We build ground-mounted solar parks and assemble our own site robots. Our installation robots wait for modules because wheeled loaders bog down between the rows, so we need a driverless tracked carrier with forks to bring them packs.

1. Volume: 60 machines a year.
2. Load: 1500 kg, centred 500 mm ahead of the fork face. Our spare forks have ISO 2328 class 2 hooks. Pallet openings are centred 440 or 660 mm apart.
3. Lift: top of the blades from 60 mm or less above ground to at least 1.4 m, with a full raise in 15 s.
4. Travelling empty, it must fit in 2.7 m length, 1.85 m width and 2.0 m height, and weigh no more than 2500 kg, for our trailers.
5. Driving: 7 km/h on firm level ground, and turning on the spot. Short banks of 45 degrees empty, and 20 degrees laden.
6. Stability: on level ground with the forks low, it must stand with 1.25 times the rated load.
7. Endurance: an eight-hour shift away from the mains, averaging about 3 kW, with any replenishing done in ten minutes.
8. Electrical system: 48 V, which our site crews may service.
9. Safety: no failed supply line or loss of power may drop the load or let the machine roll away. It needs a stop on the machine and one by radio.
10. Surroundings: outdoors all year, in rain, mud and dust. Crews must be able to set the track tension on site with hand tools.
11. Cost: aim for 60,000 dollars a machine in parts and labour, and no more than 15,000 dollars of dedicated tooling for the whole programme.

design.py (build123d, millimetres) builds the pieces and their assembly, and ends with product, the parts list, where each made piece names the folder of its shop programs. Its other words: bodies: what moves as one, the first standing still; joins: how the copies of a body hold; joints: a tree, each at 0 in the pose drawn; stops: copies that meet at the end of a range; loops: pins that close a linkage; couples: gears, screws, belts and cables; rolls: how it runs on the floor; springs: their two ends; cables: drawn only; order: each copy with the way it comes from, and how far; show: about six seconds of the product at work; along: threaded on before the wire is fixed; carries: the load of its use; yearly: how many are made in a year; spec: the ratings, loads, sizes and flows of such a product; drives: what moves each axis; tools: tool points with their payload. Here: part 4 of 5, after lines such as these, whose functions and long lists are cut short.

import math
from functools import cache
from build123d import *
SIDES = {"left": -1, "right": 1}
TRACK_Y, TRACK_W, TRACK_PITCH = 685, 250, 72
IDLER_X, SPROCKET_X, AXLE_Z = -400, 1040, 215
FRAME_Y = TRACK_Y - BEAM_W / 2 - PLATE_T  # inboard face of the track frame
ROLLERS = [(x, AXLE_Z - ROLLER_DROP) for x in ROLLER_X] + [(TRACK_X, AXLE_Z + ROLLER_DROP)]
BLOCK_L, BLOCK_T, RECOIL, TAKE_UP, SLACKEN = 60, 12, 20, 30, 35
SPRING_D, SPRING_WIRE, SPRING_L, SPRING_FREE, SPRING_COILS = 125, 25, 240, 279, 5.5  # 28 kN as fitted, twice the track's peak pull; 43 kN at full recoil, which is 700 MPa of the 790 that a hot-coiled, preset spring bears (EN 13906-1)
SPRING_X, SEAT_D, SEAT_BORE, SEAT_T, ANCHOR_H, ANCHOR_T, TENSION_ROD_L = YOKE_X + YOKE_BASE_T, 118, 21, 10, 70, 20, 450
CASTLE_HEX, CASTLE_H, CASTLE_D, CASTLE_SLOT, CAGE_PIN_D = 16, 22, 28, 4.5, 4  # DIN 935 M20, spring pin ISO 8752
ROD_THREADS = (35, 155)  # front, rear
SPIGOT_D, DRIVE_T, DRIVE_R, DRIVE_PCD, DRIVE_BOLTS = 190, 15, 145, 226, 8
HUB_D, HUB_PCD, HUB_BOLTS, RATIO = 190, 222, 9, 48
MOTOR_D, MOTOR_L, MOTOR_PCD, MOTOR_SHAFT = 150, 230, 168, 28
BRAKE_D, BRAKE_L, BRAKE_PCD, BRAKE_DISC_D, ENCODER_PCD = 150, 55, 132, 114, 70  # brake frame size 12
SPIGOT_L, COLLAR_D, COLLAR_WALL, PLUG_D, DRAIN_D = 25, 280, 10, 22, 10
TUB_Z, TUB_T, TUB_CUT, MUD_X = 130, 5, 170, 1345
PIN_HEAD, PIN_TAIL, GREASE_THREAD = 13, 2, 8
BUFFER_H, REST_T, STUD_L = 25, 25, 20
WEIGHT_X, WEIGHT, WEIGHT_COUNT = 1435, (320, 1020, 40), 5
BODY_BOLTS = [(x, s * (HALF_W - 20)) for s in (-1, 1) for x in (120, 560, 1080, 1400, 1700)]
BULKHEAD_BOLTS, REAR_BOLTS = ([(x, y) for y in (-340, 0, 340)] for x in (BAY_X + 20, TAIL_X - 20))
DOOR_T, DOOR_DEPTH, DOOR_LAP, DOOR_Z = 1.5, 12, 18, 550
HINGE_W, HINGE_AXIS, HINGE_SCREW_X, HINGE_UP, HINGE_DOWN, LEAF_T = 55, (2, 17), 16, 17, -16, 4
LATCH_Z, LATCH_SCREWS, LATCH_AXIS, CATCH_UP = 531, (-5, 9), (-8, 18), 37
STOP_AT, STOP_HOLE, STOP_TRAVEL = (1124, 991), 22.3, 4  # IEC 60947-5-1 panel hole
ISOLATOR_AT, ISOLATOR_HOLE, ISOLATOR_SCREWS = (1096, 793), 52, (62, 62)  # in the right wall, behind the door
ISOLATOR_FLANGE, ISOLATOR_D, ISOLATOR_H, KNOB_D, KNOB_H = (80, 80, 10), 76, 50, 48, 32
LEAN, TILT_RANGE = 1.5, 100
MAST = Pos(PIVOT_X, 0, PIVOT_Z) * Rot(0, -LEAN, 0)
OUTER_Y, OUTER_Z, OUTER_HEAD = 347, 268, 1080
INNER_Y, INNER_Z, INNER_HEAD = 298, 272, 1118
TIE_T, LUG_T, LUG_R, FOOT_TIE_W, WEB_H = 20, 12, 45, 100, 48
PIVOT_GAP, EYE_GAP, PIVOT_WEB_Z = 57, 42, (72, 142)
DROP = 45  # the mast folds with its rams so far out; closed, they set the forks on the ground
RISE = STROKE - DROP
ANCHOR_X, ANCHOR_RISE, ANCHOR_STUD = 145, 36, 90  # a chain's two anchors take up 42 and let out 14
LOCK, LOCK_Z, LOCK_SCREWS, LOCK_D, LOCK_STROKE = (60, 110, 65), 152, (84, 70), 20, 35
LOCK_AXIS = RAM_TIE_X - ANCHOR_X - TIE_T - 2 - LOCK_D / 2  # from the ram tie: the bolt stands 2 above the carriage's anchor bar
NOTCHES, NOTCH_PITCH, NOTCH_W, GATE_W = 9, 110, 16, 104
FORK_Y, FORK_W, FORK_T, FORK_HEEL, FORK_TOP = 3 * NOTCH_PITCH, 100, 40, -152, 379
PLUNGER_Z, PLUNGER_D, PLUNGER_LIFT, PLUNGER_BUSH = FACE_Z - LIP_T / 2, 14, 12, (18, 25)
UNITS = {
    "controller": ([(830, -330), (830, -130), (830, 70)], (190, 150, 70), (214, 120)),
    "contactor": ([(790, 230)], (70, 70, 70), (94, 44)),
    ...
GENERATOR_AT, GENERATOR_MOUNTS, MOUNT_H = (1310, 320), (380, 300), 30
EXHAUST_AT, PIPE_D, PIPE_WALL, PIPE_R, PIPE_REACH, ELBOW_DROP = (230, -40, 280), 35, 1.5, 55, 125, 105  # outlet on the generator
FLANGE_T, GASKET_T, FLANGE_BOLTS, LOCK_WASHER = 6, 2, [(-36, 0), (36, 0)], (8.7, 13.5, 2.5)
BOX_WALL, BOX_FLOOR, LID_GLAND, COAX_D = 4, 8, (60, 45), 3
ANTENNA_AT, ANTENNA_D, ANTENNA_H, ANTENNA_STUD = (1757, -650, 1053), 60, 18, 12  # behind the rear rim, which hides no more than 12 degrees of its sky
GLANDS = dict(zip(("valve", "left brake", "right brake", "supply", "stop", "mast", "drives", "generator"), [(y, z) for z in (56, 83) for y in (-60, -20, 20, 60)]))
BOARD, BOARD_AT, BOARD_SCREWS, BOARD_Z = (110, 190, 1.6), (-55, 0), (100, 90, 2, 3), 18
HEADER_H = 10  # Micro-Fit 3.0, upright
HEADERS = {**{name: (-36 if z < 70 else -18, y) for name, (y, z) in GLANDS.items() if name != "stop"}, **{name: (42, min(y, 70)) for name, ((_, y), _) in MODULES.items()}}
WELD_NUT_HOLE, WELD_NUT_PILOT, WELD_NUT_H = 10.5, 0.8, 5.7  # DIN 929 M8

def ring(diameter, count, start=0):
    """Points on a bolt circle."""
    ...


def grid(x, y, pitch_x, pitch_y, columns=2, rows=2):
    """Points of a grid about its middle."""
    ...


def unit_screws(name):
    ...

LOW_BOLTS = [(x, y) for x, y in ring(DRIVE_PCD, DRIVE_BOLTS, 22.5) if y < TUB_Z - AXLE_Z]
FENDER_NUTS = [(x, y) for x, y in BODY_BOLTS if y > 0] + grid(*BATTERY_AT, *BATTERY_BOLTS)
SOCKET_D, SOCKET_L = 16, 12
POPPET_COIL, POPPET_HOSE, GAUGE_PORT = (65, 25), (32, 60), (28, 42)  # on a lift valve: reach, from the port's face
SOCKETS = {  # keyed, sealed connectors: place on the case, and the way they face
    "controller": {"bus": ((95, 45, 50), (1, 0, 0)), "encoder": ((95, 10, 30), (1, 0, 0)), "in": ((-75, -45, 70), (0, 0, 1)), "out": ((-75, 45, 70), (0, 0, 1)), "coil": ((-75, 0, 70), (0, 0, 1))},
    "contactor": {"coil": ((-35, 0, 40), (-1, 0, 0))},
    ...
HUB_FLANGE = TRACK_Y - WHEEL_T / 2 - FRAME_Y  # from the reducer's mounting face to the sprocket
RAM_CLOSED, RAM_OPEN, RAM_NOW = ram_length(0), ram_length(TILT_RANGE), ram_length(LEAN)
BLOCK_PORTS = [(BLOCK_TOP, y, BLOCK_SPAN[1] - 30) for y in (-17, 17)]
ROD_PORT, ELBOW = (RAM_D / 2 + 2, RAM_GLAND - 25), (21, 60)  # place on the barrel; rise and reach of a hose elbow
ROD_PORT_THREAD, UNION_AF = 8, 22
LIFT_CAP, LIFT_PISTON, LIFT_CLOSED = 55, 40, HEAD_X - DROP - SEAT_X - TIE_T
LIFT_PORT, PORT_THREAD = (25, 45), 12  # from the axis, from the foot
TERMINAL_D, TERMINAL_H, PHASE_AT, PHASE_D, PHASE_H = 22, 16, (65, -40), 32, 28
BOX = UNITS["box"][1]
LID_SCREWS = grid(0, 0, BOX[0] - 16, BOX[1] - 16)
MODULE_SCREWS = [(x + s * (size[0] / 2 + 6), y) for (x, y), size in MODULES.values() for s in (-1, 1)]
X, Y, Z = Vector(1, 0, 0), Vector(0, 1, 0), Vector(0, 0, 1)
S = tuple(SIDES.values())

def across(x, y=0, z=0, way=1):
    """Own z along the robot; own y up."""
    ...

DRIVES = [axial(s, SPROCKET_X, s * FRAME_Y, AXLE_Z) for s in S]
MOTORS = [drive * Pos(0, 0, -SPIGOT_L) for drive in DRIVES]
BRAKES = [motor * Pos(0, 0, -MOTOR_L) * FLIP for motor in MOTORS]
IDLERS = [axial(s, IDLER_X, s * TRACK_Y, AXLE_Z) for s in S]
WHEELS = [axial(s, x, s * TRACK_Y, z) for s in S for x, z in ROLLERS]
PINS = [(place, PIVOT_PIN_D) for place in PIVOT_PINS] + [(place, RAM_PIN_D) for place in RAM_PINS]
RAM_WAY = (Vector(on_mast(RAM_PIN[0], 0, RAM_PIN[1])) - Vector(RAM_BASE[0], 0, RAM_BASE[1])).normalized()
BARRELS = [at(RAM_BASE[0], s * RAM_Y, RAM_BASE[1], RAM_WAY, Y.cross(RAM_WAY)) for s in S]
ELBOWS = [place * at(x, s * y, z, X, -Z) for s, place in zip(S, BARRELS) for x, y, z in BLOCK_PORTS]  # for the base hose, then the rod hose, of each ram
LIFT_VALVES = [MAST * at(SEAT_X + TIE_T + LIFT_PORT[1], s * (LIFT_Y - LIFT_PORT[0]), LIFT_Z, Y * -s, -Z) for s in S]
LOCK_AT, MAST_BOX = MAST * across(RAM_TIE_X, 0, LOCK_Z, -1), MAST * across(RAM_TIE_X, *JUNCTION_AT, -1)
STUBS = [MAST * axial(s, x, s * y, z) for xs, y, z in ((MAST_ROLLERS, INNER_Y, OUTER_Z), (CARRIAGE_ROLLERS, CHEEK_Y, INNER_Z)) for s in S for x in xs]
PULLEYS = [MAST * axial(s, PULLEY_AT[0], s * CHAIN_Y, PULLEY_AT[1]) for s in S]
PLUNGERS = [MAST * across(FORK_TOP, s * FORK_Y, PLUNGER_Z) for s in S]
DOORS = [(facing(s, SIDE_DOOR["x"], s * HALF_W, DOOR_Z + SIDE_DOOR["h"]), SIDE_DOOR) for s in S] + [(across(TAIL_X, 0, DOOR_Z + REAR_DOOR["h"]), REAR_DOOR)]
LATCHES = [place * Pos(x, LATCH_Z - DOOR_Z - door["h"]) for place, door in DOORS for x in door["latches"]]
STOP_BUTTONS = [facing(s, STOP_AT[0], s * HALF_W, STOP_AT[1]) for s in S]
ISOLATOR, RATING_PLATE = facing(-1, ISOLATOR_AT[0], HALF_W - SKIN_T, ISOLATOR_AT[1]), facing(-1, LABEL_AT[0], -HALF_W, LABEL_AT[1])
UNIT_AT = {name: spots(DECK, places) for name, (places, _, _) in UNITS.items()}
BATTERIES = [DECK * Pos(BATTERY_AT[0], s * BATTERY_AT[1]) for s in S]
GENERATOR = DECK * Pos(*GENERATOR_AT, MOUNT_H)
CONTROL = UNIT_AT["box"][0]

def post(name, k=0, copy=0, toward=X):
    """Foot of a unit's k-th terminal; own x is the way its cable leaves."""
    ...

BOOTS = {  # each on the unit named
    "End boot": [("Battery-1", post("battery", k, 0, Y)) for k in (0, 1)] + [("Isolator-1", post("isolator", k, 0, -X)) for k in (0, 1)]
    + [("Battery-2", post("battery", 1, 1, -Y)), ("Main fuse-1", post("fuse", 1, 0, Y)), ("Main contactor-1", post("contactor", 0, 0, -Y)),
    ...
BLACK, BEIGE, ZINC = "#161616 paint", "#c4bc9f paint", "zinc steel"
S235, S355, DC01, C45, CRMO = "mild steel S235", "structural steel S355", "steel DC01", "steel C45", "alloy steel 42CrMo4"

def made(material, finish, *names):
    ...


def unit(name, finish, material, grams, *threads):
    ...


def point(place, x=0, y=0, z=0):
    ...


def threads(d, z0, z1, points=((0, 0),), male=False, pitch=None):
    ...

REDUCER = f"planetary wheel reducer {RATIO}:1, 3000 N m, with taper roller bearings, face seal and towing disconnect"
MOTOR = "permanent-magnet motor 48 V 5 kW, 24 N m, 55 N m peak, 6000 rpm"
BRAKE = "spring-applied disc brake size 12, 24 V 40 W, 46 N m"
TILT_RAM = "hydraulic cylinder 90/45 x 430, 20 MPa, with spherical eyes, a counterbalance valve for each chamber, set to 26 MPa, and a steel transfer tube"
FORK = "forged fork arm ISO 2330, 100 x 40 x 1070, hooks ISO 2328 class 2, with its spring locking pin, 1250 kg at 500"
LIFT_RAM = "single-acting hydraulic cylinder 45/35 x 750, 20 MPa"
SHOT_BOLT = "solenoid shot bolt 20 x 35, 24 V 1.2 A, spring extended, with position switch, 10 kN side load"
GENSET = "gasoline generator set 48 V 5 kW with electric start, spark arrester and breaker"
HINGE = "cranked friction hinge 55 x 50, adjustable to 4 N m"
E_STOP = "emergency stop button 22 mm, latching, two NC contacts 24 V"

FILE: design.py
BATTERY_SWITCH = "battery isolator switch 48 V 500 A, panel mounted, rear studs, quarter turn with detents, IP67"
ENCLOSURE = "die-cast enclosure IP65 320 x 240 x 104"
CONTROLLER = "motor controller 48 V 350 A with CAN"
# Screws are class 8.8; each that has no lock nut or jam nut is set with medium thread locker.
STANDARD = {
    "ISO4017 M20x240": ["Weight bolt"], "ISO7040 M20": ["Weight nut", "Pulley nut"], "ISO4035 M20": ["Jam nut"], "ISO7089 M20": ["Pulley washer"],
    "ISO4017 M16x35": ["Idler bolt"], "ISO4017 M16x40": ["Cylinder bolt"], "ISO4032 M16": ["Anchor nut"], "ISO4035 M16": ["Anchor jam nut"],
    "ISO4017 M12x30": ["Roller bolt"], "ISO4762 M12x30": ["Drive bolt"], "ISO4017 M12x45": ["Sprocket bolt"], "ISO4035 M12x1": ["Switch nut", "Antenna nut"],
    "ISO4017 M10x35": ["End stop bolt"], "ISO4762 M10x16": ["Fork stop"], "ISO4017 M8x60": ["Chain guard bolt"],
    "ISO4017 M8x16": ["Deck bolt", "Side plate bolt", "Keeper bolt", "Body bolt", "Battery bolt"], "ISO4017 M8x20": ["Hatch bolt", "Flange bolt"], "ISO4762 M8x25": ["Motor screw"], "ISO4762 M8x20": ["Lock screw"],
    "ISO10642 M8x20": ["Pad screw"], "ISO7040 M8": ["Engine nut"], "ISO4762 M6x65": ["Brake screw"], "ISO4762 M6x16": ["Sensor screw", "Junction screw"], "ISO4762 M6x12": ["Unit screw"],
    "ISO4017 M6x16": ["Clip bolt"], "ISO7040 M6": ["Clip nut"], "ISO7380 M5x14": ["Leaf screw", "Flap screw"], "ISO7380 M5x10": ["Isolator screw"], "ISO7040 M5": ["Leaf nut", "Flap nut"], "ISO4762 M5x12": ["Lid screw"],
    "ISO7380 M4x8": ["Latch screw"], "ISO7380 M4x6": ["Catch screw"], "ISO4762 M4x10": ["Encoder screw"], "ISO4762 M4x8": ["Module screw"], "ISO4762 M3x8": ["Board screw"], "RIVET 3x3": ["Plate rivet"],
}
pieces = {
    **made(S355, BLACK, "Cross member", "Track beam", "Track plate", "Anchor plate", "Drive plate", "Standoff", "Chassis rail", "Pivot boss", "Ram lug",
           "Idler disc", "Idler hub", "Yoke leg", "Yoke base", "Outer rail", "Foot tie", "Foot web", "Pivot plate", "Cylinder seat", "Seat gusset", "Ram tie", "Mast tie", "Tie web",
           "Head plate", "Ear plate", "Ear gusset", "Ear lug", "Left inner rail", "Right inner rail", "Inner bar", "Head tie", "Head web", "Pulley bracket",
           "Roller stub", "Upper bar", "Lower bar", "Carriage cheek", "Anchor bar", "Keeper", "Drive collar", "Rail gusset", "Rest block", "Pivot web", "Frame roof", "Tow eye", "Axle cap", "Slide cap"),
    **made(S235, BLACK, "Chassis wall", "Front plate", "Floor pan", "Tub", "Mud plate", "Skirt", "Left fender", "Right fender", "Deck bearer", "Deck", "Counterweight", "Side plate", "Hatch", "Hatch bar", "Collar cover"),
    **made(DC01, BEIGE, "Left wall", "Right wall", "Rear wall", "Door frame", "Wedge top", "Wedge wall", "Bulkhead", "Antenna shelf"),
    **made("aluminium 5052-H32", BEIGE, "Side door", "Rear door"),  # light enough for their hinges to hold them open
    **made("stainless steel 304", "stainless steel", "Exhaust elbow", "Tail pipe", "Pipe flange"),
    **made("wear steel 450 HB", BLACK, "Sprocket", "Slide block"),
    **made(C45, BLACK, "Roller", "Pulley"),
    **made(C45, ZINC, "Roller axle", "Idler axle", "Setting ring", "Pulley spacer", "Spring seat"),
    **made(S355, ZINC, "Track shim", "Yoke shim"),
    **made(CRMO, ZINC, "Tension rod"),
    **made(C45, "blackened steel", "Roller spacer", "Idler spacer"),
    **made(CRMO, "blackened steel", "Pivot pin", "Ram pin", "Pulley pin", "Carriage stop"),
    **made("spring steel", BLACK, "Recoil spring"),
    **made("phosphor bronze", "bronze", "Pivot bush", "Side pad"),
    **made("aluminium 5052-H32", "black paint", "Rating plate"),
    **made("FR4", "green", "Vehicle board"),
    **{name: {"bought": size} for size, names in STANDARD.items() for name in names},
    "Track": unit("rubber track 250 x 72 x 55 with steel cores", "#2b2a29 rubber", "rubber", 82000),
    "Fork": unit(FORK, "#2a2725 paint", CRMO, 43500),
    "Roller inner race": unit("ball bearing 6306-2RS", "steel", "steel", 120),
    "Roller outer race": unit("ball bearing 6306-2RS", "steel", "steel", 230),
    "Idler inner race": unit("taper roller bearing 30207", "steel", "steel", 215),
    "Idler outer race": unit("taper roller bearing 30207", "steel", "steel", 115),
    "Roller seal": unit("radial shaft seal DIN 3760 AS 42 x 72 x 8", "black rubber", "rubber NBR", 35),
    "Idler seal": unit("radial shaft seal DIN 3760 AS 50 x 72 x 8", "black rubber", "rubber NBR", 30),
    **{name: unit("castle nut DIN 935 M20, class 8", ZINC, "steel", 70, threads(20, 0, CASTLE_H)) for name in ("Tension nut", "Yoke nut")},
    "Cage pin": unit("slotted spring pin ISO 8752 4 x 28", "blackened steel", "spring steel", 2),
    "Pivot shim": unit("support ring DIN 988 S 50 x 62 x 3", "steel", "steel", 25),
    "Pulley inner race": unit("ball bearing 6206-2RS", "blackened steel", "steel", 70),
    "Pulley outer race": unit("ball bearing 6206-2RS", "blackened steel", "steel", 130),
    "Mast roller race": unit("mast roller bearing 35 x 95.4 x 22, sealed", "steel", "steel", 220),
    "Mast roller": unit("mast roller bearing 35 x 95.4 x 22, sealed", "blackened steel", "steel", 750),
    "Roller shim": unit("shim ring DIN 988 35 x 45 x 1", "steel", "steel", 5),
    "Reducer spindle": unit(REDUCER, BLACK, "ductile iron", 15000, threads(12, 0, 20, ring(DRIVE_PCD, DRIVE_BOLTS, 22.5)), threads(8, -SPIGOT_L, 20 - SPIGOT_L, ring(MOTOR_PCD, 4, 45))),
    "Reducer hub": unit(REDUCER, BLACK, "ductile iron", 20000, threads(12, HUB_FLANGE, HUB_FLANGE - 20, ring(HUB_PCD, HUB_BOLTS))),
    "Reducer sun": unit(REDUCER, "steel", "steel", 1400),
    "Motor stator": unit(MOTOR, "dark grey paint", "aluminium", 15000, threads(6, -MOTOR_L, 15 - MOTOR_L, ring(BRAKE_PCD, 3))),
    "Motor rotor": unit(MOTOR, "steel", "steel", 7000),
    "Brake magnet": unit(BRAKE, ZINC, "steel", 4400, threads(4, BRAKE_L, BRAKE_L - 10, ring(ENCODER_PCD, 2))),
    "Brake disc": unit(BRAKE, "blackened steel", "steel", 600),
    "Motor encoder": unit("magnetic kit encoder 5 V, 1024 lines", "black plastic", "PA6", 120),
    "Tilt barrel": unit(TILT_RAM, BLACK, "steel", 18500, [{"male": False, "d": 16, "pitch": 1.5, "from": [x, y, z], "to": [x - 10, y, z]} for x, y, z in BLOCK_PORTS],
                        [{"male": False, "d": 16, "pitch": 1.5, "from": [ROD_PORT[0], 0, ROD_PORT[1]], "to": [ROD_PORT[0] - ROD_PORT_THREAD, 0, ROD_PORT[1]]}]),
    "Port elbow": unit(TILT_RAM, ZINC, "steel", 60, threads(16, 0, -ROD_PORT_THREAD, male=True, pitch=1.5)),
    "Transfer tube": unit(TILT_RAM, BLACK, "steel", 170),
    "Hose elbow": unit("swivel elbow M16 x 1.5 for hose DN 8, 35 MPa", ZINC, "steel", 120, threads(16, 0, -9, male=True, pitch=1.5)),
    "Tilt rod": unit(TILT_RAM, "chrome", "steel", 8600),
    "Rod eye": unit(TILT_RAM, BLACK, "steel", 1200),
    "Lift barrel": unit(LIFT_RAM, BLACK, "steel", 6500, threads(16, 0, 25),
                        [{"male": False, "d": 16, "pitch": 1.5, "from": [LIFT_PORT[0], 0, LIFT_PORT[1]], "to": [LIFT_PORT[0] - PORT_THREAD - 2, 0, LIFT_PORT[1]]}]),
    "Lift valve": unit("banjo load-holding valve M16 x 1.5, solenoid poppet 24 V 0.8 A, normally shut, with hose-burst valve and two gauge ports on the ram's side", BLACK, "steel", 1100,
                       threads(16, 0, -PORT_THREAD, male=True, pitch=1.5),
                       [{"male": False, "d": 14, "pitch": 1.5, "from": [0, s * GAUGE_PORT[0], GAUGE_PORT[1]], "to": [0, s * (GAUGE_PORT[0] - PORT_THREAD - 2), GAUGE_PORT[1]]} for s in S]),
    "Gauge plug": unit("screw plug DIN 908 M14 x 1.5 with sealing ring", ZINC, "steel", 18, threads(14, 0, -PORT_THREAD, male=True, pitch=1.5)),
    "Lock body": unit(SHOT_BOLT, BLACK, "steel", 2400),
    "Lock bolt": unit(SHOT_BOLT, "steel", "steel", 260),
    "Junction box": unit("sealed distribution box IP67 with nine M12 sockets", "black plastic", "PA6", 250),
    "Lift rod": unit(LIFT_RAM, "chrome", "steel", 7000, threads(16, LIFT_CLOSED, LIFT_CLOSED - 25)),
    "Chain anchor": unit("anchor bolt M16 for leaf chain BL534", "blackened steel", "steel", 270, threads(16, 0, -ANCHOR_STUD, male=True)),
    "Plunger body": unit(FORK, "blackened steel", "steel", 50),
    "Plunger pin": unit(FORK, "blackened steel", "steel", 80),
    "Weld nut": unit("weld nut DIN 929 M8", BLACK, "mild steel S235", 5, threads(8, -WELD_NUT_PILOT, WELD_NUT_H)),
    "Hose clip": unit("rubber-lined P-clip DIN 3016, 16", ZINC, "steel", 14),
    "Loom clip": unit("rubber-lined P-clip DIN 3016, 8", ZINC, "steel", 10),
    "Grease nipple": unit("grease nipple DIN 71412 M6", ZINC, "steel", 4, threads(6, 0, -5, male=True)),
    "Mast rest": unit("rubber buffer 40 x 25 with M8 stud", "black rubber", "rubber", 60, threads(8, 0, -STUD_L, male=True)),
    "Engine mount": unit("rubber mount 40 x 30 with two M8 studs", "black rubber", "rubber", 80, threads(8, 0, -STUD_L, male=True), threads(8, MOUNT_H, MOUNT_H + STUD_L, male=True)),
    "Tilt sensor": unit("absolute inclination sensor 24 V, CAN", "black plastic", "PA6", 120),
    "Lift encoder": unit("draw-wire encoder 1000 mm, 24 V, CAN", "black plastic", "aluminium", 350),
    "Mast switch": unit("inductive proximity switch M12 x 1, range 4, 24 V", "chrome", "brass", 40, threads(12, 0, -55, male=True, pitch=1)),
    "Hinge leaf": unit(HINGE, "black paint", "zinc", 55),
    "Hinge flap": unit(HINGE, "black paint", "zinc", 45),
    "Latch base": unit("toggle latch with catch", "stainless steel", "stainless steel", 25, threads(4, 0, 9, [(0, y) for y in LATCH_SCREWS])),
    "Latch bail": unit("toggle latch with catch", "stainless steel", "stainless steel", 6),
    "Latch catch": unit("catch plate for a toggle latch", "stainless steel", "stainless steel", 8, threads(4, 0, LATCH_AXIS[1] - 1.25 - DOOR_DEPTH)),
    "Stop collar": unit(E_STOP, "chrome", "zinc", 30, threads(22, 0, -16, male=True, pitch=1)),
    "Stop button": unit(E_STOP, "#d0352f plastic", "PA6", 15),
    "Stop contacts": unit("ring nut with contact blocks, 2 NC 24 V 3 A", "black plastic", "PA6", 40, threads(22, 0, 16, pitch=1)),
    "Battery": unit("LiFePO4 battery 48 V 100 Ah, 200 A, with 250 A fuse, BMS protection and thermistor", "dark grey paint", "steel", 44000),
    "Generator": unit(GENSET, "#202020 paint", "aluminium", 44000,
                      [{"male": False, "d": 8, "pitch": 1.25, "from": point(across(*EXHAUST_AT), x, y), "to": point(across(*EXHAUST_AT), x, y, -14)} for x, y in FLANGE_BOLTS]),
    "Fan shroud": unit(GENSET, "#303030 paint", "steel", 2000),
    "Fuel tank": unit(GENSET, "#101010 paint", "steel", 7000),
    "Fuel cap": unit(GENSET, "chrome", "steel", 150),
    "Exhaust bellows": unit("braided exhaust bellows 35 x 150", "stainless steel", "stainless steel 304", 280),
    "Exhaust gasket": unit("exhaust flange gasket 35, holes at 72", "dark grey", "steel", 20),
    "Flange washer": unit("wedge-lock washer pair DIN 25201 M8", "stainless steel", "stainless steel", 2),
    **{name: unit("insulating terminal boot 30 x 20, its ways cut to suit", "black rubber", "rubber EPDM", 8) for name in BOOTS},
    "Drive controller": unit(CONTROLLER, "dark grey paint", "aluminium", 2800),
    "Pump controller": unit(CONTROLLER, "dark grey paint", "aluminium", 2800),
    "Main contactor": unit("contactor 48 V 400 A with precharge, coil 24 V", "black plastic", "PA6", 700),
    "Main fuse": unit("fuse 300 A 80 V, slow, in its holder", "black plastic", "PA6", 300),
    "Converter fuse": unit("fuse 20 A 58 V in its holder", "black plastic", "PA6", 90),
    "Generator fuse": unit("fuse 125 A 58 V in its holder", "black plastic", "PA6", 90),
    "Isolator": unit(BATTERY_SWITCH, "black plastic", "PA6", 370, threads(5, 0, ISOLATOR_FLANGE[2], grid(0, 0, *ISOLATOR_SCREWS))),
    "Isolator handle": unit(BATTERY_SWITCH, "#c0281e plastic", "PA6", 30),
    "Converter": unit("DC-DC converter 48 V to 24 V 20 A, fused", "dark grey paint", "aluminium", 1000),
    "Valve bank": unit("proportional valve bank, two sections, 20 MPa, lift section relieved at 12.5 MPa, tilt section's base side at 15 MPa, coils 24 V 1.2 A", "dark grey paint", "cast iron", 9000),
    "Load sensor": unit("pressure sensor 25 MPa, 24 V, CAN, M14 x 1.5", "stainless steel", "stainless steel", 70, threads(14, 0, -PORT_THREAD, male=True, pitch=1.5)),
    "Power pack": unit("hydraulic power pack 48 V 4 kW, 12 L/min at 16 MPa, with tank, filter and 20 MPa relief valve", BLACK, "steel", 32000),
    "Control box": unit(ENCLOSURE, "dark grey paint", "aluminium", 3000, threads(5, BOX[2], BOX[2] - 14, LID_SCREWS), threads(4, BOX_FLOOR, 1, MODULE_SCREWS),
                        threads(3, BOARD_Z, BOARD_Z - 9, grid(*BOARD_AT, *BOARD_SCREWS)),
                        [{"male": False, "d": 20, "pitch": 1.5, "from": [-BOX[0] / 2, y, z], "to": [BOX_WALL - BOX[0] / 2, y, z]} for y, z in GLANDS.values()]),
    "Control lid": unit("lid with gasket for the " + ENCLOSURE, "dark grey paint", "aluminium", 800, threads(20, BOX_WALL, 0, [LID_GLAND], pitch=1.5)),
    "Antenna": unit("combined GNSS and radio antenna 60, stud M12 x 1, with gasket", "black plastic", "PA6", 100, threads(12, 0, -ANTENNA_STUD, male=True, pitch=1)),
    "Gland": unit("cable gland M20 x 1.5 for cable of 6 to 12", "black plastic", "PA6", 12, threads(20, 0, -8, male=True, pitch=1.5)),
    "Antenna gland": unit("cable gland M20 x 1.5, IP68, with a slit two-hole insert for two leads of 3", "black plastic", "PA6", 12, threads(20, 0, -8, male=True, pitch=1.5)),
    "Deck grommet": unit("rubber grommet 100 for 8 mm plate", "black rubber", "rubber", 20),
    "Hose grommet": unit("rubber grommet 100 for 6 mm plate", "black rubber", "rubber", 20),
    "Lead grommet": unit("rubber grommet 16 for 2 mm sheet", "black rubber", "rubber", 2),
    "Blanking plug": unit("blind rubber grommet 22 for 6 mm plate", "black rubber", "rubber", 5),
    "Navigation computer": unit("navigation computer 24 V 15 W with GNSS and inertial unit", "aluminium", "aluminium", 600),
    "Safety relay": unit("two-channel safety relay 24 V, stop category 1, with instant and 2 s delayed contacts and monitored reset", "#e0c020 plastic", "PA6", 200),
    "Radio receiver": unit("radio set: receiver 24 V with two stop contacts and a reset contact, CAN, and hand transmitter with stop button", "black plastic", "PA6", 200),
}
pieces["Tension rod"]["threads"] = threads(20, 0, ROD_THREADS[0], male=True) + threads(20, TENSION_ROD_L - ROD_THREADS[1], TENSION_ROD_L, male=True)
pieces["Anchor plate"]["threads"] = threads(20, 0, ANCHOR_T)
for name in ("Leaf screw", "Flap screw", "Isolator screw"):
    pieces[name]["finish"] = ZINC


def n(name, *numbers):
    return [f"{name}-{k}" for k in numbers]


def lot(name, size, k=0):
    """The k-th set of so many copies."""
    return n(name, *range(k * size + 1, (k + 1) * size + 1))


def way(place, x=0, y=0, z=1):
    return [round(b - a, 6) for a, b in zip(place.position, (place * Pos(x, y, z)).position)]


def put(names, source, travel):
    return {"put": [names] if isinstance(names, str) else names, "from": list(source), "travel": travel}


def group(name, first, *steps):
    return {"group": name, "steps": [{"put": [first] if isinstance(first, str) else first}, *steps]}


def joint(name, kind, on, place, axis, members, **more):
    """Adds a body and the joint that it moves on."""
    bodies[name] = members
    joints.append({"name": name, "type": kind, "on": on, "moves": name, "at": place, "axis": list(axis), **more})


def join(kind, piece, *others):
    joins.extend([piece, other, kind] for other in others)


def stop(name, value, a, b):
    stops.append({"joint": name, "at": value, "between": [a, b]})


def wheel_steps(name, hub, k, place):
    """Axle, two pressed bearings, two seals and two spacers into a roller or an idler; an idler's setting rings go on before its bearings."""
    steps = [put(f"{name} axle-{k + 1}", way(place), 180)]
    for end, sign in ((2 * k + 1, 1), (2 * k + 2, -1)):
        join("press", hub, f"{name} outer race-{end}", f"{name} seal-{end}")
        join("press", f"{name} inner race-{end}", f"{name} axle-{k + 1}")
        if name == "Idler":
            steps += [put(f"Setting ring-{end}", way(place, z=sign), 60)]
        steps += [put([f"{name} inner race-{end}", f"{name} outer race-{end}"], way(place, z=sign), 60), *[put(f"{name} {part}-{end}", way(place, z=sign), 40) for part in ("seal", "spacer")]]
    return steps


bodies, joints, joins, stops, couples, springs, loops, drives, order = {"frame": []}, [], [], [], [], [], [], [], []
UP, DOWN, AFT, FORE = (0, 0, 1), (0, 0, -1), (1, 0, 0), (-1, 0, 0)
HEAD, FOOT, FACE, BACK = way(MAST, 1, 0, 0), way(MAST, -1, 0, 0), way(MAST), way(MAST, z=-1)
EACH_SIDE = [(k, k + 1, side, s, (0, s, 0), (0, -s, 0)) for k, (side, s) in enumerate(SIDES.items())]

# The chassis is MAG welded in a jig. Drive plates and pivot bosses are bored once collar and rail are on them, and they and the ram lugs are held in line by mandrels.
order += [{"put": lot("Cross member", 3)}]
for k, i, side, s, out, inward in EACH_SIDE:
    inner, outer = lot("Track plate", 2, k)
    join("weld", f"Track beam-{i}", inner, outer, f"Anchor plate-{i}")
    join("weld", inner, f"Anchor plate-{i}", f"Drive plate-{i}", *lot("Cross member", 3))
    join("weld", outer, f"Anchor plate-{i}", *lot("Standoff", 4, k))
    join("weld", f"Frame roof-{i}", inner, outer)
    join("weld", f"Drive collar-{i}", f"Drive plate-{i}", f"Chassis wall-{i}", f"Collar cover-{i}")
    join("weld", f"Chassis rail-{i}", f"Pivot boss-{i}", f"Rail gusset-{i}", f"Rest block-{i}", *lot("Cross member", 3))
    join("weld", "Cross member-1", f"Rail gusset-{i}")
    for lug in lot("Ram lug", 2, k):
        join("weld", lug, "Cross member-2", "Cross member-3", "Front plate-1")
    order += [group(f"{side} track frame", f"Track beam-{i}", put(f"Anchor plate-{i}", FORE, 30), put(inner, inward, 30), put(f"Frame roof-{i}", out, 30), put(outer, out, 30),
                    group(f"{side} drive plate", f"Drive plate-{i}", put(f"Drive collar-{i}", inward, 30)), put(f"@{side} drive plate", inward, 30),
                    put(lot("Standoff", 4, k), out, 30)), put(f"@{side} track frame", out, 100),
              group(f"{side} rail", f"Chassis rail-{i}", put(f"Pivot boss-{i}", out, 60), put(f"Rest block-{i}", UP, 30)), put(f"@{side} rail", UP, 100), put(f"Rail gusset-{i}", DOWN, 80)]
order += [put("Floor pan-1", UP, 200), put(n("Ram lug", 1, 3), UP, 100), put(n("Ram lug", 2, 4), UP, 100), put(lot("Chassis wall", 2), UP, 300),
          put("Front plate-1", AFT, 60), put("Tub-1", (1, 0, -1), 300), put(lot("Collar cover", 2) + lot("Tow eye", 2), DOWN, 100), put(lot("Hatch bar", 2), UP, 20), put(lot("Deck bearer", 3), UP, 60)]
join("weld", "Front plate-1", "Cross member-3", *lot("Chassis rail", 2))
join("weld", "Tub-1", "Cross member-3", *lot("Hatch bar", 2), *lot("Collar cover", 2), *lot("Tow eye", 2))
join("weld", "Floor pan-1", "Front plate-1", *lot("Cross member", 3))
for k, i, side, s, out, inward in EACH_SIDE:
    fender = f"{side.capitalize()} fender-1"
    join("weld", f"Chassis wall-{i}", *lot("Cross member", 3), "Front plate-1", "Tub-1", *lot("Deck bearer", 3), fender, f"Mud plate-{i}")
    join("weld", f"Skirt-{i}", fender, "Tub-1", f"Mud plate-{i}")
    join("weld", fender, *lot("Weld nut", len(FENDER_NUTS), k))
    order += [group(f"{side} fender", fender, put(lot("Weld nut", len(FENDER_NUTS), k), DOWN, 10)), put(f"@{side} fender", UP, 150), put(f"Mud plate-{i}", out, 250), put(f"Skirt-{i}", out, 100)]
for k, i, side, s, out, inward in EACH_SIDE:
    join("press", f"Pivot bush-{i}", f"Pivot boss-{i}")
    order += [put(f"Pivot bush-{i}", out, 60)]

# Running gear. The spring is caged on the bench, by winding the tension nut up to its pin hole. Yoke nut and tension nut are both pinned to the rod, so a spanner on the
# tension nut turns all three in the anchor plate and the preload stays: 30 forward to tension the track, 35 back to lever it off. That takes about 110 N m with the
# nuts' faces greased, and a pin passes 60 N m of the 110 that it bears. The jam nut locks the rod.
for k, i, side, s, out, inward in EACH_SIDE:
    track, sprocket, yoke = f"Track-{i}", f"Sprocket-{i}", f"{side} yoke"
    joint(f"{side} track", "hinge", "frame", point(DRIVES[k]), Y, [f"Reducer hub-{i}", sprocket, *lot("Sprocket bolt", HUB_BOLTS, k)])
    joint(f"{side} motor", "hinge", "frame", point(MOTORS[k]), Y, [f"Motor rotor-{i}", f"Reducer sun-{i}", f"Brake disc-{i}"])
    couples.append({"follows": f"{side} motor", "drive": f"{side} track", "ratio": -RATIO, "between": [f"Reducer sun-{i}", f"Reducer hub-{i}"], "unit": True})
    drives.append({"joint": f"{side} track", "by": [f"Motor stator-{i}", f"Motor rotor-{i}"], "rated": 1060, "peak": 2400, "speed": 740, "brake": True})
    for j in range(k * len(ROLLERS), (k + 1) * len(ROLLERS)):
        name, place, top = f"roller {j + 1}", WHEELS[j], (j + 1) % len(ROLLERS) == 0
        joint(name, "hinge", "frame", point(place), Y, [f"Roller-{j + 1}", *lot("Roller outer race", 2, j), *lot("Roller seal", 2, j)])
        couples.append({"follows": name, "drive": f"{side} track", "between": [f"Roller-{j + 1}", sprocket], "belt": track})
        order += [group(name, f"Roller-{j + 1}", *wheel_steps("Roller", f"Roller-{j + 1}", j, place)),
                  *[{"put": names, "path": [[0, 0, 98], [0, s * 200, 0]]} if top else put(names, DOWN, 100) for names in ([f"@{name}"], lot("Track shim", 2, j))],
                  *[put(f"{part}-{2 * j + end}", source, 32) for end, source in ((1, out), (2, inward)) for part in ("Axle cap", "Roller bolt")]]
    legs, seats, pins, blocks = lot("Yoke leg", 2, k), lot("Spring seat", 2, k), lot("Cage pin", 2, k), lot("Slide block", 2, k)
    joint(yoke, "slide", "frame", point(IDLERS[k]), X, [f"Yoke base-{i}", *legs, *blocks, f"Idler axle-{i}", *lot("Setting ring", 2, k), *lot("Idler inner race", 2, k),
                                                       *lot("Idler spacer", 2, k), *lot("Yoke shim", 2, k), *lot("Slide cap", 2, k), *lot("Idler bolt", 2, k), seats[0]], range=[0, RECOIL])
    joint(f"{side} idler", "hinge", yoke, point(IDLERS[k]), Y, [f"Idler disc-{i}", f"Idler hub-{i}", *lot("Idler outer race", 2, k), *lot("Idler seal", 2, k)])
    couples.append({"follows": f"{side} idler", "drive": f"{side} track", "between": [f"Idler disc-{i}", sprocket], "belt": track})
    stop(yoke, 0, f"Yoke base-{i}", f"Yoke nut-{i}")
    stop(yoke, RECOIL, *seats)
    springs.append({"copy": f"Recoil spring-{i}", "from": ["frame", [SPRING_X + SEAT_T + SPRING_L, s * TRACK_Y, AXLE_Z]], "to": [yoke, [SPRING_X + SEAT_T, s * TRACK_Y, AXLE_Z]]})
    under_tub = [point(DRIVES[k], *p)[2] < TUB_Z for p in ring(DRIVE_PCD, DRIVE_BOLTS, 22.5)]
    low, high = ([bolt for bolt, under in zip(lot("Drive bolt", DRIVE_BOLTS, k), under_tub) if under == wanted] for wanted in (True, False))
    join("weld", f"Yoke base-{i}", *legs)
    join("weld", f"Idler disc-{i}", f"Idler hub-{i}")
    join("press", f"Tension rod-{i}", *pins)
    order += [group(f"{side} tensioner", f"Tension rod-{i}", put(f"Yoke nut-{i}", FORE, 40), put(pins[0], UP, 40),
                    group(yoke, f"Yoke base-{i}", put(legs[0], out, 20), put(legs[1], inward, 20)), put(f"@{yoke}", AFT, 700),
                    *[put(name, AFT, TENSION_ROD_L) for name in (seats[0], f"Recoil spring-{i}", seats[1], f"Tension nut-{i}")], put(pins[1], UP, 80), put(f"Jam nut-{i}", AFT, 80)),
              put(f"@{side} tensioner", FORE, 750),
              group(f"{side} idler", f"Idler hub-{i}", put(f"Idler disc-{i}", out, 90), *wheel_steps("Idler", f"Idler hub-{i}", k, IDLERS[k])), put(f"@{side} idler", FORE, 250),
              put(lot("Yoke shim", 2, k), FORE, 200),
              *[put(f"{part}-{2 * k + end}", source, 40) for end, source in ((1, out), (2, inward)) for part in ("Slide block", "Slide cap", "Idler bolt")],
              group(f"{side} drive", [f"Reducer spindle-{i}", f"Reducer hub-{i}", f"Reducer sun-{i}"], put([f"Motor stator-{i}", f"Motor rotor-{i}"], inward, 70),
                    put(lot("Motor screw", 4, k), inward, 30), put([f"Brake magnet-{i}", f"Brake disc-{i}"], inward, 100), put(lot("Brake screw", 3, k), inward, 70),
                    put(f"Motor encoder-{i}", inward, 40), put(lot("Encoder screw", 2, k), inward, 15)), put(f"@{side} drive", out, 600),
              put(low, inward, 100), put(lot("Blanking plug", len(LOW_BOLTS), k), inward, 20), {"put": high, "path": [[0, -s * (FRAME_Y - DRIVE_T), 0], [0, 0, 500]]},
              put(sprocket, out, 130), put(lot("Sprocket bolt", HUB_BOLTS, k), out, 50),
              {"put": [track], "in_place": "wound"}]  # an endless belt, levered on over the slackened idler

# Tub and bay.
join("weld", "Exhaust elbow-1", "Pipe flange-1", "Exhaust bellows-1")
join("weld", "Tail pipe-1", "Pipe flange-2", "Exhaust bellows-1")
boots = [(f"{name}-{k + 1}", carrier) for name, seats in BOOTS.items() for k, (carrier, _) in enumerate(seats)]
for boot, carrier in boots:
    join("press", boot, carrier)
order += [*[put(name, UP, 400) for name in lot("Counterweight", WEIGHT_COUNT)], put(lot("Weight bolt", 4), DOWN, 240), put(lot("Weight nut", 4), UP, 40),
          put(lot("Mast rest", 2), UP, 30), put(lot("Hose grommet", 3), FORE, 20), put(lot("Hose clip", 4) + lot("Loom clip", 2), UP, 30),
          put(lot("Clip bolt", 6), UP, 20), put(lot("Clip nut", 6), DOWN, 20),
          put("Deck-1", UP, 30), put(lot("Deck bolt", 12), UP, 20), put(lot("Deck grommet", 2), UP, 20),
          put(lot("Engine mount", 4), UP, 25), put(["Generator-1", "Fan shroud-1", "Fuel tank-1", "Fuel cap-1"], UP, 100), put(lot("Engine nut", 4), UP, 20),
          put("Exhaust gasket-1", AFT, 20),
          group("exhaust", "Exhaust elbow-1", put("Pipe flange-1", FORE, 20), put("Exhaust bellows-1", DOWN, 30), put("Tail pipe-1", DOWN, 30), put("Pipe flange-2", DOWN, 350)), put("@exhaust", UP, 700),
          *[put(lot(part, 2, k), source, 25) for k, source in enumerate((AFT, UP)) for part in ("Flange washer", "Flange bolt")],
          group("controls", "Control box-1", put(lot("Gland", len(GLANDS)), FORE, 20), put(["Vehicle board-1", "Navigation computer-1", "Safety relay-1", "Radio receiver-1"], UP, 110),
                put(lot("Board screw", 6) + lot("Module screw", 6), UP, 110),
                group("lid", "Control lid-1", put("Antenna gland-1", UP, 20)), put("@lid", UP, 20), put(lot("Lid screw", 4), UP, 20)), put("@controls", UP, 100),
          put(["Pump controller-1", *lot("Drive controller", 2), "Main contactor-1", "Main fuse-1", "Converter fuse-1", "Generator fuse-1", "Converter-1",
               "Valve bank-1", "Power pack-1", *lot("Battery", 2)], UP, 100),
          put(lot("Unit screw", sum(len(unit_screws(name)) for name in UNITS)) + lot("Battery bolt", 8), UP, 25), put([boot for boot, carrier in boots if carrier != "Isolator-1"], UP, 25),
          put("Hatch-1", DOWN, 20), put(lot("Hatch bolt", 8), DOWN, 20)]

# The mast: three MAG weldments, nested on the bench. Pivot plates and ear lugs are welded on mandrels.
RAILS, INNER_RAILS = lot("Outer rail", 2), ["Left inner rail-1", "Right inner rail-1"]


def pin_parts(name, j):
    return [name, f"Keeper-{j + 1}", *lot("Keeper bolt", 2, j), f"Grease nipple-{j + 1}"]


def pin_steps(name, j, s, length, clear=0):
    """Each piece is lowered beside the lugs and pushed in; the keeper then rises into the pin's slot."""
    way_in = [move for move in ([0, s * length, 0], [clear, 0, 0], [0, 0, 400]) if any(move)]
    return [{"put": [name], "path": way_in}, {"put": [f"Keeper-{j + 1}"], "path": [[12 * v for v in way(PINS[j][0], 0, -1, 0)], *way_in]},
            put(lot("Keeper bolt", 2, j), (0, s, 0), 20), put(f"Grease nipple-{j + 1}", (0, s, 0), 10)]


def guide_parts(k):
    return [*lot("Roller stub", 4, k), *lot("Roller shim", 4, k), *lot("Mast roller race", 4, k), *lot("Side pad", 4, k), *lot("Pad screw", 4, k)]


def guide_steps(k):
    steps = []
    for j in range(4 * k, 4 * k + 4):
        steps += [put(f"Roller shim-{j + 1}", way(STUBS[j]), 30), put([f"Mast roller race-{j + 1}", f"Mast roller-{j + 1}"], way(STUBS[j]), 30),
                  put(f"Side pad-{j + 1}", way(STUBS[j]), 10), put(f"Pad screw-{j + 1}", way(STUBS[j]), 25)]
    return steps


def valve_steps(k):
    name = f"lift valve {k + 1}"
    return [group(name, f"Lift valve-{k + 1}", put(f"Gauge plug-{k + 1}", HEAD, 20), put(f"Load sensor-{k + 1}", FOOT, 20)), put(f"@{name}", way(LIFT_VALVES[k]), 30)]


def anchor_steps(j):
    return [group(f"anchor {j + 1}", f"Chain anchor-{j + 1}", put(f"Anchor nut-{2 * j + 1}", FOOT, ANCHOR_STUD)), put(f"@anchor {j + 1}", HEAD, 60),
            put(f"Anchor nut-{2 * j + 2}", FOOT, 40), put(f"Anchor jam nut-{j + 1}", FOOT, 25)]


# Limits that the controller keeps, from the tilt sensor, the lift encoder, the lock's switch, the load sensors and the inertial unit:
#   It weighs the load at any time by the sum of the two rams' own pressures and the mast's angle. With the rams closed, the mast flatter than 25 degrees or
#   a sensor silent it keeps the last weight; if it has none, as after switching on, the laden limits hold until it has weighed.
#   It refuses over 1500 kg, and lifts only with the lock drawn and the mast within 15 degrees of upright. It folds only with the carriage locked,
#   and with a load no flatter than 25 degrees, where a pack that is wider than the channel still clears the housings.
#   It leans forward only at rest with the forks off the ground, and with a load 5 degrees at most. Laden it drives 0.3 m/s with the forks raised, 0.5 m/s with them low,
#   and at full speed only folded. Every stop is a ramp of 1.2 m/s2, and the brakes close at its end.
#   Empty it takes slopes of 45 degrees, those over 35 only with the mast upright and the forks low. Laden it takes 25 degrees folded and 10 with the forks low,
#   and raises a load only within 2 degrees of level. At these limits it stops, and only backs away.
joint("tilt", "hinge", "frame", point(MAST), -Y,
      [*RAILS, "Foot tie-1", "Foot web-1", "Ram tie-1", "Mast tie-1", "Tie web-1", *lot("Pivot plate", 4), *lot("Pivot web", 2), *lot("Cylinder seat", 2), *lot("Seat gusset", 2),
       *lot("Head plate", 2), *lot("Ear plate", 2), *lot("Ear gusset", 4), *lot("Ear lug", 4),
       *pin_parts("Pivot pin-1", 0), *pin_parts("Pivot pin-2", 1), *pin_parts("Ram pin-3", 4), *pin_parts("Ram pin-4", 5),
       *lot("Lift barrel", 2), *n("Cylinder bolt", 2, 4), "Tilt sensor-1", "Lift encoder-1", *lot("Sensor screw", 4), "Mast switch-1", "Switch nut-1", *lot("Chain anchor", 2), *lot("Anchor nut", 4),
       *lot("Anchor jam nut", 2), *lot("Pivot shim", 4), *lot("Lift valve", 2), *lot("Load sensor", 2), *lot("Gauge plug", 2), "Lock body-1", *lot("Lock screw", 4), "Junction box-1", *lot("Junction screw", 2)],
      range=[-LEAN, TILT_RANGE - LEAN])
joint("lock", "slide", "tilt", point(LOCK_AT, 0, 0, LOCK_AXIS), BACK, ["Lock bolt-1"], range=[0, LOCK_STROKE])
UPRIGHT, UNLOCKED = {"tilt": 90 - LEAN}, {"lock": LOCK_STROKE}
joint("lift", "slide", "tilt", point(MAST, 0, 0, OUTER_Z), HEAD,
      [*INNER_RAILS, "Inner bar-1", "Head tie-1", "Head web-1", *lot("Pulley bracket", 2), *lot("Pulley inner race", 4), *lot("Pulley spacer", 4), *lot("Pulley pin", 2),
       *lot("Pulley washer", 2), *lot("Pulley nut", 2), *lot("Chain guard bolt", 2), *guide_parts(0), *lot("Carriage stop", 4), *lot("End stop bolt", 8),
       *lot("Lift rod", 2), *n("Cylinder bolt", 1, 3)], range=[-DROP, RISE], after={**UPRIGHT, **UNLOCKED})
joint("carriage", "slide", "lift", point(MAST, 0, 0, INNER_Z), HEAD,
      ["Upper bar-1", "Lower bar-1", *lot("Carriage cheek", 2), "Anchor bar-1", *guide_parts(1), *lot("Fork stop", 4), *lot("Chain anchor", 2, 1), *lot("Anchor nut", 4, 1),
       *lot("Anchor jam nut", 2, 1)], range=[-DROP, RISE])
# The chains double the rams' stroke: the blades' top rises from 48 to 1548. They hang slack only while the mast lies folded; that slack is left out of the ratio
couples.append({"follows": "carriage", "drive": "lift", "ratio": 1, "cable": True})
stop("tilt", -LEAN, "Mast tie-1", "Mast rest-1")
for end in (-DROP, RISE):
    stop("lift", end, "Lift rod-1", "Lift barrel-1")
for end in (0, LOCK_STROKE):
    stop("lock", end, "Lock bolt-1", "Lock body-1")
stop("carriage", -DROP, "Anchor bar-1", "Carriage stop-3")
stop("carriage", RISE, "Mast roller-6", "Carriage stop-1")
# Two tilt rams pull 76 kN each at 16 MPa on a lever of 167 to 281 mm, and peak at the pump's 20 MPa relief. Pushing, they are relieved at 15 MPa, which gives the same peak. Upright, the rated load stands on their rod chambers
# with 7.8 MPa, which each ram's own counterbalance valve holds; one ram alone would hold it with 15.6. The rated load asks 10.5 MPa of the two lift rams;
# their own relief opens at 12.5 MPa, with 1830 kg on the forks. Each drive names the left ram of its pair, and its brake is the rams' load-holding valves
drives += [{"joint": "tilt", "by": ["Tilt barrel-1", "Tilt rod-1"], "rated": 25000, "peak": 31000, "speed": 4, "brake": True},
           {"joint": "lift", "by": ["Lift barrel-1", "Lift rod-1"], "rated": 36000, "peak": 39700, "speed": 60, "brake": True},
           {"joint": "lock", "by": ["Lock body-1", "Lock bolt-1"], "rated": 40, "peak": 80, "speed": 300}]
for j, place in enumerate(STUBS):
    joint(f"mast roller {j + 1}", "hinge", "lift" if j < 4 else "carriage", point(place), Y, [f"Mast roller-{j + 1}"])
outer_steps, carriage_steps, pulley_steps, fork_steps = [], [], [], []
join("weld", "Mast tie-1", "Tie web-1")
join("weld", "Foot tie-1", "Foot web-1", *RAILS, *lot("Pivot plate", 4))
join("weld", "Foot web-1", *n("Pivot plate", 1, 3))
join("weld", "Head tie-1", "Head web-1", *INNER_RAILS, *lot("Pulley bracket", 2))
join("weld", "Head web-1", *lot("Pulley bracket", 2))

for k, i, side, s, out, inward in EACH_SIDE:
    join("weld", RAILS[k], "Ram tie-1", "Mast tie-1", f"Cylinder seat-{i}", f"Seat gusset-{i}", f"Head plate-{i}", f"Ear plate-{i}", *lot("Ear gusset", 2, k))
    join("weld", f"Ear plate-{i}", *lot("Ear gusset", 2, k), *lot("Ear lug", 2, k))
    join("weld", f"Seat gusset-{i}", f"Cylinder seat-{i}", f"Pivot plate-{2 * i}", "Foot tie-1")
    join("weld", f"Pivot web-{i}", *lot("Pivot plate", 2, k))
    join("weld", "Ram tie-1", f"Ear plate-{i}", f"Ear lug-{2 * i - 1}")
    join("weld", f"Head plate-{i}", "Mast tie-1")
    join("weld", INNER_RAILS[k], "Inner bar-1", *lot("Roller stub", 2, k))
    join("weld", f"Carriage cheek-{i}", "Upper bar-1", "Lower bar-1", "Anchor bar-1", *lot("Roller stub", 2, k + 2))
    join("press", f"Pulley-{i}", *lot("Pulley outer race", 2, k))
    outer_steps += [put(f"Cylinder seat-{i}", BACK, 30), put(f"Seat gusset-{i}", out, 30), put(f"Head plate-{i}", out, 30), put(f"Ear plate-{i}", out, 30),
                    put(lot("Ear gusset", 2, k), out, 100), put(f"Ear lug-{2 * i - 1}", BACK, 30), put(f"Ear lug-{2 * i}", BACK, 30)]
    carriage_steps += [put(f"Carriage cheek-{i}", out, 30), put(lot("Roller stub", 2, k + 2), out, 20)]
    joint(f"{side} pulley", "hinge", "lift", point(PULLEYS[k]), Y, [f"Pulley-{i}", *lot("Pulley outer race", 2, k)])
    pulley_steps += [group(f"{side} pulley", f"Pulley-{i}", put([f"Pulley inner race-{2 * i}", f"Pulley outer race-{2 * i}"], inward, 25), put(f"Pulley spacer-{2 * i - 1}", out, 30),
                           put([f"Pulley inner race-{2 * i - 1}", f"Pulley outer race-{2 * i - 1}"], out, 25), put(f"Pulley pin-{i}", inward, 100), put(f"Pulley spacer-{2 * i}", out, 60)),
                     put(f"@{side} pulley", inward, 60), put(f"Pulley washer-{i}", out, 30), put(f"Pulley nut-{i}", out, 30), put(f"Chain guard bolt-{i}", out, 65)]
    joint(f"{side} ram", "hinge", "frame", point(BARRELS[k]), Y, [f"Tilt barrel-{i}", f"Port elbow-{i}", f"Transfer tube-{i}", *lot("Hose elbow", 2, k)])
    joint(f"{side} ram rod", "slide", f"{side} ram", point(BARRELS[k]), RAM_WAY, [f"Tilt rod-{i}", f"Rod eye-{i}"], range=[RAM_CLOSED - RAM_NOW, RAM_OPEN - RAM_NOW])
    join("weld", f"Tilt barrel-{i}", f"Transfer tube-{i}")
    join("weld", f"Tilt rod-{i}", f"Rod eye-{i}")
    stop(f"{side} ram rod", RAM_CLOSED - RAM_NOW, f"Tilt rod-{i}", f"Tilt barrel-{i}")
    stop(f"{side} ram rod", RAM_OPEN - RAM_NOW, f"Tilt rod-{i}", f"Tilt barrel-{i}")
    loops.append({"between": [f"{side} ram rod", "tilt"], "at": point(BARRELS[k], z=RAM_NOW), "axis": list(Y)})
    joint(f"{side} fork", "slide", "carriage", point(PLUNGERS[k]), out, [f"Fork-{i}", f"Plunger body-{i}"], range=[NOTCH_PITCH - FORK_Y, 4 * NOTCH_PITCH - FORK_Y],
          after={f"{side} plunger": PLUNGER_LIFT}, holds_by=[f"Plunger pin-{i}", "Upper bar-1"])
    joint(f"{side} plunger", "slide", f"{side} fork", point(PLUNGERS[k]), HEAD, [f"Plunger pin-{i}"], range=[0, PLUNGER_LIFT], holds_by="hand")
    stop(f"{side} fork", NOTCH_PITCH - FORK_Y, f"Fork-{i}", f"Fork stop-{2 * i - 1}")
    stop(f"{side} fork", 4 * NOTCH_PITCH - FORK_Y, f"Fork-{i}", f"Fork stop-{2 * i}")
    stop(f"{side} plunger", 0, f"Plunger pin-{i}", f"Plunger body-{i}")
    stop(f"{side} plunger", PLUNGER_LIFT, f"Plunger pin-{i}", f"Plunger body-{i}")
    fork_steps += [put(f"Fork-{i}", out, 240), put([f"Plunger body-{i}", f"Plunger pin-{i}"], HEAD, 90)]
    order += [put([f"Tilt barrel-{i}", f"Port elbow-{i}", f"Transfer tube-{i}", f"Tilt rod-{i}", f"Rod eye-{i}"], UP, 300), put(lot("Hose elbow", 2, k), way(ELBOWS[2 * k]), 15),
              *pin_steps(f"Ram pin-{i}", k + 2, s, EYE_GAP + 2 * LUG_T + PIN_TAIL + 1)]
order += [
    group("mast", "Foot tie-1", put(n("Pivot plate", 1, 3), BACK, 30), put(n("Pivot plate", 2, 4), BACK, 30), put("Foot web-1", FOOT, 30), put(lot("Pivot web", 2), HEAD, 30), put(RAILS, FACE, 30),
          put(["Ram tie-1", "Mast tie-1"], BACK, 30), put("Tie web-1", BACK, 30), *outer_steps,
          *[put([f"Lift barrel-{i}", f"Lift rod-{i}"], HEAD, 1000) for i in (1, 2)], put(n("Cylinder bolt", 2, 4), FOOT, 42), *anchor_steps(0), *anchor_steps(1),
          *valve_steps(0), *valve_steps(1), put("Junction box-1", BACK, 120), put(lot("Junction screw", 2), FOOT, 20),
          put(["Tilt sensor-1", "Mast switch-1"], BACK, 40), put("Switch nut-1", BACK, 40), put(lot("Sensor screw", 2), BACK, 20),
          put("Lift encoder-1", HEAD, 30), put(lot("Sensor screw", 2, 1), HEAD, 20),
          group("inner mast", "Head tie-1", put("Head web-1", BACK, 30), put(lot("Pulley bracket", 2), FOOT, 150), put(INNER_RAILS, FACE, 30), put("Inner bar-1", BACK, 30),
                put(lot("Roller stub", 2), (0, -1, 0), 20), put(lot("Roller stub", 2, 1), (0, 1, 0), 20), *guide_steps(0), *pulley_steps),
          put("@inner mast", HEAD, 1300), put(n("Cylinder bolt", 1, 3), HEAD, 45),
          group("carriage", "Anchor bar-1", *carriage_steps, put(["Upper bar-1", "Lower bar-1"], FACE, 30), *guide_steps(1), *anchor_steps(2), *anchor_steps(3), put(n("Fork stop", 1, 3), HEAD, 25)),
          put("@carriage", FOOT, 520), *[put(names, source, 50) for k, source in enumerate(((0, 1, 0), (0, -1, 0), FACE, FACE)) for names in (f"Carriage stop-{k + 1}", lot("End stop bolt", 2, k))],
          put(["Lock body-1", "Lock bolt-1"], BACK, 160), put(lot("Lock screw", 4), FOOT, 25)),
    put("@mast", UP, 500)]
for k, i, side, s, out, inward in EACH_SIDE:
    order += [put(lot("Pivot shim", 2, k), FORE, 100), *pin_steps(f"Pivot pin-{i}", k, s, 150, clear=-200), *pin_steps(f"Ram pin-{i + 2}", k + 4, s, EYE_GAP + 2 * LUG_T + PIN_TAIL + 1, clear=-110)]

# The body: one TIG welded shell with its seams dressed, and three doors.
WALLS = ["Left wall-1", "Right wall-1"]
shell_steps, door_steps, hinge = [], [], 0
for k, i, side, s, out, inward in EACH_SIDE:
    join("weld", f"Wedge top-{i}", f"Wedge wall-{i}", WALLS[k])
    join("weld", "Bulkhead-1", f"Wedge wall-{i}")
    join("weld", "Rear wall-1", WALLS[k])
    shell_steps += [put(f"Wedge wall-{i}", FORE, 30), put(f"Wedge top-{i}", out, 30), put(WALLS[k], out, 50)]
join("weld", "Rear wall-1", "Door frame-1", "Antenna shelf-1")
shell_steps += [group("rear wall", "Rear wall-1", put("Door frame-1", FORE, 150)), put("@rear wall", AFT, 150), put("Antenna shelf-1", AFT, 50),
                {"put": ["Lead grommet-1"], "path": [[4, 0, 4], [50, 0, 0]]}, put("Antenna-1", UP, 40), {"put": ["Antenna nut-1"], "path": [[0, 0, -11], [50, 0, 0]]}]
for k, ((place, door), name, leaf) in enumerate(zip(DOORS, ("left door", "right door", "rear door"), ("Side door-1", "Side door-2", "Rear door-1"))):
    hinges, latches = range(hinge + 1, hinge + len(door["hinges"]) + 1), (2 * k + 1, 2 * k + 2)
    screws, hinge = [2 * j - e for j in hinges for e in (1, 0)], hinges[-1]
    outside, inside = way(place), way(place, z=-1)
    joint(name, "hinge", "frame", point(place, 0, *HINGE_AXIS), way(place, -1, 0, 0), [leaf, *n("Hinge flap", *hinges), *n("Flap screw", *screws), *n("Flap nut", *screws),
          *n("Latch catch", *latches), *n("Catch screw", *latches)], range=[0, 150], after={f"latch {j}": 90 for j in latches}, holds_by=[f"Hinge leaf-{hinge}", f"Hinge flap-{hinge}"])
    stop(name, 0, leaf, [*WALLS, "Rear wall-1"][k])
    for j in latches:
        joint(f"latch {j}", "hinge", "frame", point(LATCHES[j - 1], 0, *LATCH_AXIS), way(place, 1, 0, 0), [f"Latch bail-{j}"], range=[0, 150], holds_by=[f"Latch base-{j}", f"Latch bail-{j}"])
        stop(f"latch {j}", 0, f"Latch bail-{j}", f"Latch catch-{j}")
    door_steps += [group(name, leaf, put(n("Latch catch", *latches), outside, 15), put(n("Catch screw", *latches), inside, 15),
                         *[put([f"Hinge leaf-{j}", f"Hinge flap-{j}"], outside, 30) for j in hinges], put(n("Flap screw", *screws), outside, 20), put(n("Flap nut", *screws), inside, 15)),
                   put(f"@{name}", outside, 50), put(n("Leaf screw", *screws), outside, 30), put(n("Leaf nut", *screws), inside, 60),
                   *[put([f"Latch base-{j}", f"Latch bail-{j}"], outside, 30) for j in latches], put(lot("Latch screw", 4, k), inside, 60)]
stop_steps = []
for k, i, side, s, out, inward in EACH_SIDE:
    joint(f"{side} stop button", "slide", "frame", point(STOP_BUTTONS[k]), inward, [f"Stop button-{i}"], range=[0, STOP_TRAVEL], holds_by=[f"Stop collar-{i}", f"Stop button-{i}"])
    stop(f"{side} stop button", STOP_TRAVEL, f"Stop button-{i}", f"Stop collar-{i}")
    stop_steps += [put([f"Stop collar-{i}", f"Stop button-{i}"], out, 30), put(f"Stop contacts-{i}", inward, 30)]
joint("isolator", "hinge", "frame", point(ISOLATOR), way(ISOLATOR), ["Isolator handle-1"], range=[0, 90], holds_by=["Isolator-1", "Isolator handle-1"])
for end in (0, 90):
    stop("isolator", end, "Isolator handle-1", "Isolator-1")
order += [group("body", "Bulkhead-1", *shell_steps, *door_steps, *stop_steps,
                put("Rating plate-1", way(RATING_PLATE), 10), put(lot("Plate rivet", 4), way(RATING_PLATE), 10),
                {"put": ["Isolator-1", "Isolator handle-1"], "path": [[0, -120, 0], [0, 0, 500]]}, put(lot("Isolator screw", 4), way(ISOLATOR, z=-1), 15)),
          put("@body", UP, 700), put([f"Body bolt-{len(BODY_BOLTS) + k + 1}" for k in range(len(BULKHEAD_BOLTS))], UP, 20),
          {"put": [f"Body bolt-{len(BODY_BOLTS + BULKHEAD_BOLTS) + k + 1}" for k in range(len(REAR_BOLTS))], "path": [[0, 0, 400], [-150, 0, 0], [0, 0, 300]]},
          *[{"put": [f"Body bolt-{k + 1}"], "path": [[0, 0, 100], [1100 - x, 0, 0], [0, math.copysign(80, -y), 0], [0, 0, 600]]} for k, (x, y) in enumerate(BODY_BOLTS)],
          put([boot for boot, carrier in boots if carrier == "Isolator-1"], way(ISOLATOR), 25), *fork_steps, put(n("Fork stop", 2, 4), HEAD, 25)]
for k, i, side, s, out, inward in EACH_SIDE:
    order += [put(f"Side plate-{i}", out, 30), put(lot("Side plate bolt", 4, k), out, 20)]


# ======== Chains, hoses and cables

def leg(d, *corners, body="frame", place=Location()):
    """Points and headings along straight runs between the corners, with a bend of 3.1 diameters at each."""
    path = [(place * Pos(tuple(c))).position for c in corners]
    ways = [(b - a).normalized() for a, b in zip(path, path[1:])]
    stations = [(path[0], ways[0])]
    for corner, before, after in zip(path[1:], ways, ways[1:]):
        tangent = 3.1 * d * math.tan(math.radians(before.get_angle(after)) / 2)
        stations += [(corner - before * tangent, before), (corner + after * tangent, after)]
    return [[body, [round(v, 2) for v in p], [round(v, 4) for v in w]] for p, w in stations + [(path[-1], ways[-1])]]


def station(body, place, heading):
    return [[body, point(place), way(place, *heading)]]


def cable(d, finish, *legs):
    cables.append({"d": d, "finish": finish, "through": [p for part in legs for p in part]})


def lead(d, finish, *corners):
    cable(d, finish, leg(d, *corners))


def terminal(name, k=0, copy=0):
    """Middle of a unit's k-th terminal."""
    return Vector(point(post(name, k, copy), z=TERMINAL_H / 2))


def on_unit(name, x, y, z, copy=0):
    """A point about the middle of a unit's foot."""
    return Vector(point(UNIT_AT[name][copy], x, y, z))


def socket(name, key, copy=0):
    """The mouth of a unit's connector."""
    place, facing = SOCKETS[name][key]
    unit_at = {**UNIT_AT, "battery": BATTERIES, "generator": [GENERATOR], "brake": BRAKES, "encoder": [brake * Pos(0, 0, BRAKE_L) for brake in BRAKES],
               "poppet": LIFT_VALVES, "lock": [LOCK_AT], "junction": [MAST_BOX]}[name][copy]
    return Vector(point(unit_at, *(Vector(place) + Vector(facing) * SOCKET_L)))


def mast_socket(name, key, copy=0):
    """The same in the mast's frame."""
    return (MAST.inverse() * Pos(socket(name, key, copy))).position


def loom(name, *corners):
    """From its header on the board, out through its gland, and on along the corners."""
    y, z = GLANDS[name]
    x = BOARD_AT[0] + HEADERS[name][0]
    return [point(CONTROL, x, y, BOARD_Z + BOARD[2] + HEADER_H), point(CONTROL, x, y, z), *corners]


def gland(name, x):
    """Straight ahead of a gland."""
    return Vector(x, *point(CONTROL, 0, *GLANDS[name])[1:])


def level(p, z):
    return Vector(p[0], p[1], z) if isinstance(p, tuple) else Vector(p.X, p.Y, z)


# Supply rails
#   48 V, 300 A, 400 A for seconds: two LiFePO4 packs (200 A each) > isolator, worked from outside the right wall > 300 A fuse > contactor > three controllers; 70 mm2. Neither pole is on the chassis.
#   48 V, 100 A: generator > its breaker > 125 A fuse > the packs' side of the isolator; 25 mm2.
#   24 V, 13 A: main fuse > 20 A fuse > converter (4 mm2) > vehicle board and its 15 A fuse (2 x 0.75 mm2 a pole) > safety relay; computer, radio and sensors by a 2 A fuse.
#   Safe 24 V, through the safety relay's instant contacts > valve bank's coils (5 A fuse), lift valves and lock (4 A), controllers' enable and generator's run input (1 A).
#   Hold 24 V, through its delayed contacts > brakes and contactor coil (5 A fuse).
#   5 V, 0.5 A: regulator on the vehicle board. Each motor encoder has 5 V from its controller.
# Loads and inputs
#   Track motors: a controller each (150 A rated, 350 A peak), 3 x 25 mm2 through the deck. Pump motor: the third controller, 3 x 25 mm2.
#   Brakes (1.7 A each), four valve coils (1.2 A each) and the contactor's coil: MOSFET outputs of the vehicle board, by the looms "left brake", "right brake", "valve" and "drives".
#   Motor encoders: their controllers, by a screened lead each. Controllers and packs: CAN, by the loom "drives" and its links. Generator: the loom "generator".
#   Lift valves (0.8 A each) and lock (1.2 A): two more outputs. They, tilt sensor, lift encoder and both load sensors (CAN), mast-down switch and lock switch (inputs)
#   are plugged into the junction box, which the loom "mast" reaches round the pivot.
#   Stop: two channels in series through both stop buttons (loom "stop", and a link from the left one to the right) and the radio receiver's stop contacts, whose lead to the safety relay also carries the reset.
#   Safe 24 V falls at once: the valves shut, the lock shoots, the engine stops and the controllers ramp the tracks to rest. 2 s later the contactor opens and the brakes close.
# Oil
#   Tank > pump > valve bank > filter > tank. The tilt section feeds the block on each tilt ram, where oil leaves either chamber only while the other is fed:
#   a burst hose leaves the mast standing. The lift section feeds the lift rams through the poppet valve on each;
#   they lower under the mast's weight while both poppets are fed, and the section's spool sets the speed.
cables = []
RED, RUBBER, ORANGE, GREY = "#b0201a rubber", "black rubber", "#d9661a rubber", "dark grey rubber"
CHAIN_D, PHASES_D, WIRE_D = 14, 24, 6
CHAIN_SAG, CHAIN_PIN = 25, 30  # degrees, while the mast lies folded
POST, LID = TERMINAL_D / 2, Z * TERMINAL_H / 2
sag = math.radians(CHAIN_SAG)
